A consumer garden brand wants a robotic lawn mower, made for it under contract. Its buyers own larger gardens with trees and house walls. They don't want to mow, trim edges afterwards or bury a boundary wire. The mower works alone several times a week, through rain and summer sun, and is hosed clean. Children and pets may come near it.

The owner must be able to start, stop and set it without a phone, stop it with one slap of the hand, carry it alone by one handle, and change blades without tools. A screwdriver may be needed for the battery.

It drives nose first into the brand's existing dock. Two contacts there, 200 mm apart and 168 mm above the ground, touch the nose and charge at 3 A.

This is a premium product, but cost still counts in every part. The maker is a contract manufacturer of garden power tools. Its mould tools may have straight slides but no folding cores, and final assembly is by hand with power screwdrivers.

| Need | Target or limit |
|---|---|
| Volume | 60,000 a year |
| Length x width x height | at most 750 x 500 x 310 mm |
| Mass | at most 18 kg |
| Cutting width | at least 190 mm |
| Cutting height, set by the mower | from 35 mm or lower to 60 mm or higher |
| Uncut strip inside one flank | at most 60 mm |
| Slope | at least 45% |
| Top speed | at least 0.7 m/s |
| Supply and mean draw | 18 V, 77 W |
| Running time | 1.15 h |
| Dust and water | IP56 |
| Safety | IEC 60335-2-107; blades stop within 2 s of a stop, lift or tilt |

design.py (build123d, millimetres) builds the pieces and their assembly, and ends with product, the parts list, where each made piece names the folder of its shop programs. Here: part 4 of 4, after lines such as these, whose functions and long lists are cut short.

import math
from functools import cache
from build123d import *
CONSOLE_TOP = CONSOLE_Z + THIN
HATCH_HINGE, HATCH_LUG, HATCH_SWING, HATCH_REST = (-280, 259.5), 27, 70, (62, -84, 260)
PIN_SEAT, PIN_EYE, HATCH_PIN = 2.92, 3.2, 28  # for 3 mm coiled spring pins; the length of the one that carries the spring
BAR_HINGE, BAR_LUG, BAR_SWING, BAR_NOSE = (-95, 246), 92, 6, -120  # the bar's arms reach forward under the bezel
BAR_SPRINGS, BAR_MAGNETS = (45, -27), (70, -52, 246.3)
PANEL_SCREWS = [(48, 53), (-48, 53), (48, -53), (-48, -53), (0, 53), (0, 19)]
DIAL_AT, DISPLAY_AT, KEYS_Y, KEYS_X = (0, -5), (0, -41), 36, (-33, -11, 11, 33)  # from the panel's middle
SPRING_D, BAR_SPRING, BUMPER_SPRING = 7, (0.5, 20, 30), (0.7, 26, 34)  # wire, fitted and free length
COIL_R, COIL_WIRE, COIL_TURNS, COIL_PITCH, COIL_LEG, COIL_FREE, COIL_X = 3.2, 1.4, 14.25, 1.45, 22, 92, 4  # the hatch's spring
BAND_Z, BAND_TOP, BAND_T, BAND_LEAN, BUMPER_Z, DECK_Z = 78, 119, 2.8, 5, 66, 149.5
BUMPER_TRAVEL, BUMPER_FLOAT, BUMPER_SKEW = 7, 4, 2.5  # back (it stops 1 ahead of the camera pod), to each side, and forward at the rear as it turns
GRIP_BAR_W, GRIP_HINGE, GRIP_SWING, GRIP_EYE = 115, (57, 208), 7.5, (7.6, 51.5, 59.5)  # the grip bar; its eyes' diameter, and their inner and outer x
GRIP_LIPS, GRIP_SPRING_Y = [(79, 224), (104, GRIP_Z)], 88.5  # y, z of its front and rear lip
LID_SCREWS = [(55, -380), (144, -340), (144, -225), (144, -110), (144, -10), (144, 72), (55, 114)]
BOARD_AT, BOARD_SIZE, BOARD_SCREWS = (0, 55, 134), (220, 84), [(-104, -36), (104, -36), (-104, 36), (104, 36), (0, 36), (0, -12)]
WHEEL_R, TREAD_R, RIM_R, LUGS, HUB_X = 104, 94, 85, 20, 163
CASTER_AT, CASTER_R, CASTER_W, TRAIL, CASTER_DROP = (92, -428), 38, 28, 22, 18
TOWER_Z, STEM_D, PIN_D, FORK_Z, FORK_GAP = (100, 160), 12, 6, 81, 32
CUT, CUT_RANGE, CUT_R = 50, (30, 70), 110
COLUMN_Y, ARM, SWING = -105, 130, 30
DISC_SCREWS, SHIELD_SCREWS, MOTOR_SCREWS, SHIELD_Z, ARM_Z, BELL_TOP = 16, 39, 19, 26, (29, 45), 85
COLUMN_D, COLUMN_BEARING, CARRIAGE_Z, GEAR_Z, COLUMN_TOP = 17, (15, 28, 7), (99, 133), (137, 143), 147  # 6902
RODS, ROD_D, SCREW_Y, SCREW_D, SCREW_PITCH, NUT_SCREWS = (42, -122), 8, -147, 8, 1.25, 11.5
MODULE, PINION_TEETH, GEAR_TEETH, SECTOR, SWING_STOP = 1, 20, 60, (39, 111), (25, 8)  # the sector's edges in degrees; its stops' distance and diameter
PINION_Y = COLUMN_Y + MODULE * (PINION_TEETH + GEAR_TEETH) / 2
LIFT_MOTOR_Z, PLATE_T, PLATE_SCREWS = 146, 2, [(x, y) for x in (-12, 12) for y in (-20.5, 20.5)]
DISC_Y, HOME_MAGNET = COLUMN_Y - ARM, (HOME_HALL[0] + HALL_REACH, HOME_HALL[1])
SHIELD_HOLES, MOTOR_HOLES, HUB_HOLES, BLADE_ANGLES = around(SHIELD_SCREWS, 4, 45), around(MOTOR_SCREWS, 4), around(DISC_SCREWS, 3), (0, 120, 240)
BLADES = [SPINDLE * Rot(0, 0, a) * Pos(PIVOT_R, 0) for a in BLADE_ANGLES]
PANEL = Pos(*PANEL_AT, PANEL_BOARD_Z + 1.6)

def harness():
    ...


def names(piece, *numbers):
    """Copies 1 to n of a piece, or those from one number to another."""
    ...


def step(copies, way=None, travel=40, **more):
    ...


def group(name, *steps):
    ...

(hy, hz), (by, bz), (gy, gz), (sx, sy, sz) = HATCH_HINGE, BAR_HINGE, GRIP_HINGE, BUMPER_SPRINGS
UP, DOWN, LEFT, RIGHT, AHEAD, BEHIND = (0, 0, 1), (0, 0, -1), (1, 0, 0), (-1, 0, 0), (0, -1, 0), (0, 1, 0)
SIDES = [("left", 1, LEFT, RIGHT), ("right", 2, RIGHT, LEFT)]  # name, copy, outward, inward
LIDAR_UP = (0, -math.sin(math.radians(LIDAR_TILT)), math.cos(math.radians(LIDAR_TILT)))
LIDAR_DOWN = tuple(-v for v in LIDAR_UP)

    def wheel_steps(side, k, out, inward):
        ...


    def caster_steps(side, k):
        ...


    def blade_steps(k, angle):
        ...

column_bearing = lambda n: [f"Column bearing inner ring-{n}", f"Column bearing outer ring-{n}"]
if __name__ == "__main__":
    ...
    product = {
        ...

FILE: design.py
        "joins": [
            # Under "press": inserts are set with heat; tyres are stretched on; grommets and bungs are pushed into their holes
            # Under "glue": band, lidar ring, light strip, LEDs, display, hood seal and battery pad are taped; magnet rings and pinion take retaining compound
            *([copy, "Tub-1", "press"] for copy in [*names("Insert", 8), *names("Caster bush", 4), *names("Guide rod", 2), *names("Floor grommet", 3), "Column seal-1"]),
            ["Speaker-1", "Tub-1", "glue"], ["Vent-1", "Tub-1", "glue"], *([copy, "Lid-1", "glue"] for copy in ["Hood seal-1", *names("Tail LED", 2)]),
            *(join for _, k, *_ in SIDES for join in (
                [f"Stator-{k}", f"Axle-{k}", "press"], [f"Axle bung-{k}", f"Axle-{k}", "press"], [f"Magnet ring-{k}", f"Hub-{k}", "glue"], [f"Hub seal-{k}", f"Hub cover-{k}", "press"], [f"Tyre-{k}", f"Wheel rim-{k}", "press"],
                [f"Hub bearing outer ring-{2 * k - 1}", f"Hub cover-{k}", "press"], [f"Hub bearing outer ring-{2 * k}", f"Hub-{k}", "press"],
                [f"Caster stem-{k}", f"Caster fork-{k}", "press"], [f"Magnet-{k}", f"Caster stem-{k}", "glue"],
                [f"Column bearing outer ring-{k}", "Carriage-1", "press"], [f"Magnet-{k + 2}", "Bumper-1", "glue"], [f"Magnet-{k + 5}", "Stop bar-1", "glue"])),
            *([copy, "Console-1", "press"] for copy in ["Hatch pin-1", *names("Hinge pin", 3), *names("Lead bung", 2)]), ["Battery pad-1", "Battery door-1", "glue"],
            ["Pinion-1", "Shift motor shaft-1", "glue"], ["Grommet-1", "Cutter arm-1", "press"], ["Magnet-5", "Carriage-1", "glue"],
            ["Magnet-8", "Grip bar-1", "glue"], *([copy, "Grip bar-1", "press"] for copy in names("Hinge pin", 4, 5)),
            ["Band-1", "Bumper-1", "glue"], ["Lidar ring-1", "Top shell-1", "glue"], ["Camera glass-1", "Camera pod-1", "glue"],
            ["Left lamp-1", "Tail cover-1", "glue"], ["Right lamp-1", "Tail cover-1", "glue"], ["Rain sensor-1", "Top shell-1", "glue"],
            ["Light strip-1", "Console-1", "glue"], ["Status LEDs-1", "Console-1", "glue"], ["Display-1", "Console-1", "glue"], ["Encoder-1", "Panel board-1", "solder"], ["Dial-1", "Encoder shaft-1", "press"],
        ],
        "joints": [
            *({"name": f"{side} wheel", "type": "hinge", "on": "chassis", "moves": f"{side} wheel", "at": [out[0] * (HUB_X + 16), 0, WHEEL_R], "axis": LEFT} for side, k, out, _ in SIDES),
            *({"name": f"{side} caster", "type": "turn-slide", "on": "chassis", "moves": f"{side} caster", "at": [out[0] * CASTER_AT[0], CASTER_AT[1], TOWER_Z[0] + 30], "axis": UP, "range": [-CASTER_DROP, 0], "lifted": True} for side, k, out, _ in SIDES),
            *({"name": f"{side} caster wheel", "type": "hinge", "on": f"{side} caster", "moves": f"{side} caster wheel", "at": [out[0] * CASTER_AT[0], CASTER_AT[1] + TRAIL, CASTER_R], "axis": LEFT} for side, k, out, _ in SIDES),
            {"name": "lift", "type": "slide", "on": "chassis", "moves": "carriage", "at": [0, RODS[1], CUT + CARRIAGE_Z[0] + 17], "axis": UP, "range": [CUT_RANGE[0] - CUT, CUT_RANGE[1] - CUT]},
            {"name": "lead screw", "type": "hinge", "on": "chassis", "moves": "lead screw", "at": [0, SCREW_Y, LIFT_MOTOR_Z - 5], "axis": UP},
            {"name": "shift", "type": "hinge", "on": "carriage", "moves": "arm", "at": [0, COLUMN_Y, CUT + CARRIAGE_Z[0] + 17], "axis": UP, "range": [0, SWING]},
            {"name": "pinion", "type": "hinge", "on": "carriage", "moves": "pinion", "at": [0, PINION_Y, CUT + CARRIAGE_Z[1] - 8], "axis": UP},
            {"name": "disc", "type": "hinge", "on": "arm", "moves": "disc", "at": [0, DISC_Y, CUT + ARM_Z[0] + 20], "axis": UP},
            *({"name": f"blade {k + 1}", "type": "hinge", "on": "disc", "moves": f"blade {k + 1}", "at": list((place * Pos(0, 0, 0.3)).position), "axis": UP} for k, place in enumerate(BLADES)),
            {"name": "bumper", "type": "slide", "on": "chassis", "moves": "bumper", "at": [0, -410, DECK_Z], "axis": BEHIND, "range": [0, BUMPER_TRAVEL]},
            {"name": "stop", "type": "hinge", "on": "chassis", "moves": "stop bar", "at": [0, by, bz], "axis": RIGHT, "range": [0, BAR_SWING]},
            {"name": "hatch", "type": "hinge", "on": "chassis", "moves": "hatch", "at": [0, hy, hz], "axis": LEFT, "range": [0, HATCH_SWING], "after": {"stop": BAR_SWING}},
            {"name": "grip bar", "type": "hinge", "on": "chassis", "moves": "grip bar", "at": [0, gy, gz], "axis": LEFT, "range": [0, GRIP_SWING]},
            {"name": "dial", "type": "hinge", "on": "chassis", "moves": "dial", "at": list((PANEL * Pos(*DIAL_AT, 6)).position), "axis": UP, "holds_by": ["Encoder-1", "Encoder shaft-1"]},
        ],
        "stops": [
            {"joint": "lift", "at": CUT_RANGE[0] - CUT, "between": ["Carriage-1", "Tub-1"]}, {"joint": "lift", "at": CUT_RANGE[1] - CUT, "between": ["Carriage-1", "Lid-1"]},
            *({"joint": "shift", "at": at, "between": ["Sector gear-1", "Carriage-1"]} for at in (0, SWING)),  # the controller finds 0 against the first
            *({"joint": "bumper", "at": at, "between": ["Bumper-1", "Tub-1"]} for at in (0, BUMPER_TRAVEL)),
            *({"joint": "stop", "at": at, "between": ["Stop bar-1", "Console-1"]} for at in (0, BAR_SWING)),
            {"joint": "hatch", "at": HATCH_SWING, "between": ["Hatch-1", "Console-1"]},
            {"joint": "grip bar", "at": 0, "between": ["Grip bar-1", "Lid-1"]}, {"joint": "grip bar", "at": GRIP_SWING, "between": ["Grip bar-1", "Handle-1"]},
            *(stop for side, k, *_ in SIDES for stop in ({"joint": f"{side} caster.slide", "at": 0, "between": [f"Caster stem-{k}", f"Caster bush-{2 * k - 1}"]},
                                                         {"joint": f"{side} caster.slide", "at": -CASTER_DROP, "between": [f"Stem clip-{k}", f"Caster bush-{2 * k}"]})),
        ],
        "couples": [{"follows": "lead screw", "drive": "lift", "ratio": -360 / SCREW_PITCH, "between": ["Lead screw-1", "Lead nut-1"]},
                    {"follows": "pinion", "drive": "shift", "ratio": -GEAR_TEETH / PINION_TEETH, "between": ["Pinion-1", "Sector gear-1"]}],
        "drives": [
            *({"joint": f"{side} wheel", "by": [f"Stator-{k}", f"Magnet ring-{k}"], "rated": 5, "peak": 12, "speed": 440} for side, k, *_ in SIDES),
            {"joint": "lift", "by": ["Lift motor-1", "Lift motor shaft-1"], "rated": 80, "peak": 200, "speed": 5},
            {"joint": "shift", "by": ["Shift motor-1", "Shift motor shaft-1"], "rated": 4, "peak": 7.5, "speed": 20},
            {"joint": "disc", "by": ["Blade motor-1", "Blade motor rotor-1"], "rated": 0.35, "peak": 0.5, "speed": 13200},
        ],
        "tools": [{"on": "Disc-1", "at": [0, DISC_Y, CUT], "payload_kg": 0}],
        "rolls": {"along": AHEAD, "wheels": [wheel for side, k, *_ in SIDES for wheel in ([f"{side} wheel", f"Tyre-{k}"], [f"{side} caster wheel", f"Caster wheel-{k}"])]},
        "limbs": [{"name": f"key {k}", "of": "Keypad-1", "box": [[x - 6.5, -6.5, 4], [x + 6.5, 6.5, 14]], "at": list((PANEL * Pos(x, KEYS_Y - 8, 7.3)).position), "axis": RIGHT, "range": [0, 3.5]} for k, x in enumerate(KEYS_X, 1)],
        "springs": [
            *({"copy": f"Coil spring-{k}", "from": ["bumper", [out[0] * sx, sy, sz]], "to": ["chassis", [out[0] * sx, sy + BUMPER_SPRING[1], sz]]} for _, k, out, _ in SIDES),
            *({"copy": f"Bar spring-{k}", "from": ["chassis", [out[0] * BAR_SPRINGS[0], BAR_SPRINGS[1], CONSOLE_TOP]], "to": ["stop bar", [out[0] * BAR_SPRINGS[0], BAR_SPRINGS[1], CONSOLE_TOP + BAR_SPRING[1]]]} for _, k, out, _ in SIDES),
            {"copy": "Bar spring-3", "from": ["chassis", [0, GRIP_SPRING_Y, gz + BAR_SPRING[1]]], "to": ["grip bar", [0, GRIP_SPRING_Y, gz]]},
            {"copy": "Hatch spring-1", "from": ["chassis", [COIL_X, hy - COIL_R, hz - COIL_LEG]], "to": ["hatch", [COIL_X + COIL_TURNS * COIL_PITCH, hy + COIL_LEG, hz + COIL_R]]},
        ],
        # Rails. VBAT, 15 to 21 V: the pack, through its socket, a 15 A fuse and the power FET (4 A mean, 15 A at most). The power key or the dock turns the FET on, and the controller holds it; off, the pack feeds nothing.
        #   The dock charges at 3 A over the winglets, a 5 A fuse, a diode, a shunt and the charge FET, which the controller opens when the pack is full, cold or hot.
        #   5 V, 3 A: a step-down converter, for computer, camera, Hall sensors and (0.75 A fuse) panel and lamps. 3.3 V, 0.3 A: a regulator, for the controller and two encoders. The lidar takes VBAT (0.4 A, 2 A fuse) through the computer.
        # Wheel motors (6 A peak each) and blade motor (8 A): three half bridges each on the main board; phases and Hall sensors share a 4.5 mm cable. The controller keeps the wheels' torque under what lifts the nose on the slope that it measures.
        # Lift and shift motors (1.5 and 0.64 A peak): one H bridge each, which limits the current; motor and encoder share a 3 mm cable. The lead screw holds the height, the worm the swing.
        # Home switch, both bump and the three lift switches (2 mm, three cores) and the speaker (two leads): to the main board. Lidar (5 mm) and camera (3 mm): to the computer, which a 4 mm cable joins to the main board.
        # Both stop switches and the rain sensor (1.6 mm, three cores), status LEDs (three leads) and tail lamps (two leads each): to the panel board, which carries keys, dial and display, and a 4.5 mm cable joins to the main board.
        # Stop: if a stop switch goes low or its lead breaks, or the controller resets, a latch drops and gates pull the inputs of all bridges low. The bridges are never inhibited, so that shorts the windings and brakes blade and wheels.
        # Lift and tilt: a second latch brakes the blade alone when both casters hang over 10 mm low, or the mower leans over 35 degrees, for 0.2 s. One caster in a hollow trips nothing, and the wheels can always back away.
        # Rear lift: a hand that takes the handle raises the grip bar, and its magnet leaves the third lift switch. That, or a broken lead, drops the stop latch at once, before the drive wheels leave the ground.
        #   The controller drops that latch too when a drive wheel runs free while the IMU sees that wheel's corner rise, as in a lift by the tail's edge or a flank.
        # Fitting: leads are laid in with their plugs on, through slit grommets and the two strips of the cable seal, before the lid goes on; the lidar's has a second plug at the lidar.
        #   A wheel's cable is drawn through bung and axle by its bare end, and soldered to the stator before the hub is closed. Panel and lamp leads come up through the hood's window, inside its seal.
        "cables": harness(),
        "order": [
            step("Tub-1"), step([*names("Insert", 8), "Caster bush-1", "Caster bush-3"], DOWN, 70),
            step([*names("Floor grommet", 3), *names("Guide rod", 2), "Caster bush-2", "Caster bush-4", "Column seal-1", "Speaker-1", "Vent-1"], UP, 90),
            step("Battery socket-1", BEHIND, 120), step(names("Socket screw", 2), BEHIND, 120), step(names("Hall switch", 3), UP, 60), step(names("Hall screw", 3, 5), UP, 60),
            group("lift drive", step(["Lift motor-1", "Lift motor shaft-1"]), step("Motor plate-1", UP), step(names("Lift motor screw", 4), UP), step("Lead screw-1", UP), step("Set screw-1", LEFT)),
            step("@lift drive", UP, 110), step(names("Plate screw", 4), UP, 80),
            group("carriage", step("Carriage-1"), step([*column_bearing(1), "Magnet-5"], DOWN), step(column_bearing(2), UP), step(["Shift motor-1", "Shift motor shaft-1"], DOWN, 50),
                  step(names("Shift motor screw", 4), UP), step("Pinion-1", UP)),
            step("@carriage", UP, 90), step("Lead nut-1", UP, 50), step(names("Nut screw", 2), UP, 50),
            group("blade drive", step("Shield-1"), step(["Blade motor-1", "Blade motor rotor-1"], UP), step(names("Blade motor screw", 4), DOWN), step("Disc hub-1", DOWN), step("Spindle screw-1", DOWN)),
            group("cutter", step("Cutter arm-1"), step(["Grommet-1", "Column-1"], UP), step("Column screw-1", DOWN), step("@blade drive", DOWN, 70), step(names("Shield screw", 4), DOWN)),
            step("@cutter", DOWN, 150), step("Sector gear-1", UP, 50), step("Column clip-1", RIGHT, 20),
            *(s for side in SIDES for s in wheel_steps(*side)), *(s for side, k, *_ in SIDES for s in caster_steps(side, k)),
            step(["Main board-1", "Computer-1"], UP, 100), step([*names("Board screw", len(BOARD_SCREWS)), *names("Computer screw", 4)], UP, 100),
            group("pod", step("Camera pod-1"), step("Camera-1", BEHIND), step(names("Camera screw", 2), AHEAD), step("Camera glass-1", AHEAD)),
            step("@pod", UP, 60), step(names("Pod screw", 2), DOWN, 60), step(names("Winglet", 2), UP), step(names("Ring terminal", 2), UP), step(names("Winglet screw", 4), UP),
            step("Cable seal-1", UP), step("Cable seal-2", UP),
            group("lid", step("Lid-1"), step(["Hood seal-1", *names("Tail LED", 2)], UP, 70), step("Lid seal-1", DOWN), step("Lift switch-3", DOWN), step("Hall screw-8", DOWN)),
            step("@lid", UP, 80), step(names("Lid screw", 2 * len(LID_SCREWS)), UP, 70),
            group("lidar", step("Lidar bracket-1"), step("Lidar-1", LIDAR_UP), step(names("Lidar screw", 4), LIDAR_DOWN)),
            step("@lidar", UP, 80), step(names("Bracket screw", 4), UP, 70),
            group("tail", step("Tail cover-1"), step(["Left lamp-1", "Right lamp-1"], BEHIND)),
            group("grip bar", step("Grip bar-1"), step("Magnet-8", DOWN), step("Bar spring-3", UP)),
            group("handle", step("Handle-1"), step("@grip bar", DOWN, 60), step("Hinge pin-4", LEFT), step("Hinge pin-5", RIGHT)),
            step("@tail", UP, 180), step(names("Fender screw", 2), UP), step("@handle", UP, 80), step(names("Handle screw", 2), UP, 70), step(names("Through screw", 2), DOWN, 100),
            group("panel", step("Panel board-1"), step(["Encoder-1", "Encoder shaft-1", "Keypad-1"], UP)),
            group("stop bar", step("Stop bar-1"), step(names("Magnet", 6, 7), DOWN)),
            group("console", step("Console-1"), step("Display-1", DOWN), step("@panel", DOWN), step(names("Panel screw", len(PANEL_SCREWS)), DOWN), step(["Dial seal-1", *names("Lead bung", 2)], UP),
                  step(["Dial-1", "Status LEDs-1", "Light strip-1", *names("Stop switch", 2), *names("Bar spring", 2), "Hatch spring-1"], UP), step(names("Hall screw", 6, 7), UP),
                  step("@stop bar", UP, 50), step("Hinge pin-1", LEFT), step("Hinge pin-2", RIGHT), step("Hatch-1", path=[[0, -3, 0], [0, 0, 40]]),
                  *(step(copy, path=[[inward, 0, 0], [0, 0, -6], [0, -90, 0]]) for copy, inward in (("Hatch pin-1", -HATCH_PIN - 2), ("Hinge pin-3", 15))), step("Bezel-1", UP, 50), step(names("Bezel screw", 4), DOWN)),
            group("shell", step("Top shell-1"), step("Rain sensor-1", UP), step("@console", DOWN, 220), step(names("Console screw", 4), DOWN, 60)),
            step("@shell", UP, 200), step(names("Shell screw", 6), DOWN, 200), step("Lidar ring-1", LIDAR_UP),
            group("bumper", step("Bumper-1"), step(["Band-1", *names("Magnet", 3, 4), *names("Coil spring", 2)], UP, 100)),
            step("@bumper", DOWN, 170), step(names("Bumper washer", 4), DOWN, 100), step(names("Bumper screw", 4), DOWN, 100),
            group("disc", step("Disc-1"), *(s for k, angle in enumerate(BLADE_ANGLES, 1) for s in blade_steps(k, angle)), step(names("Blade latch", 3), UP)),
            step("@disc", DOWN), step(names("Disc screw", 3), DOWN),
            step("Battery-1", BEHIND, 120), group("door", step("Battery door-1"), step(["Door gasket-1", "Battery pad-1"], AHEAD)), step("@door", BEHIND), step(names("Door screw", 4), BEHIND),
        ],
        "show": [
            {"move": {"lift": CUT_RANGE[0] - CUT, "disc": -540}, "seconds": 1},
            {"move": {"roll": 350, "disc": -2160}, "seconds": 1.8, "steady": True},
            {"move": {"roll": 650, "disc": -3600, "shift": SWING}, "seconds": 1.6, "steady": True},
            {"move": {"shift": 0, "lift": CUT_RANGE[1] - CUT, "disc": -3960}, "seconds": 1},
            {"move": {"stop": BAR_SWING}, "seconds": 0.3}, {"move": {"hatch": HATCH_SWING}, "seconds": 0.8},
        ],
        "spec": {"size": [444, 666, 273], "grams": 16300, "volts": 18, "watts": 77, "ip": 56, "run_hours": 1.15},
    }
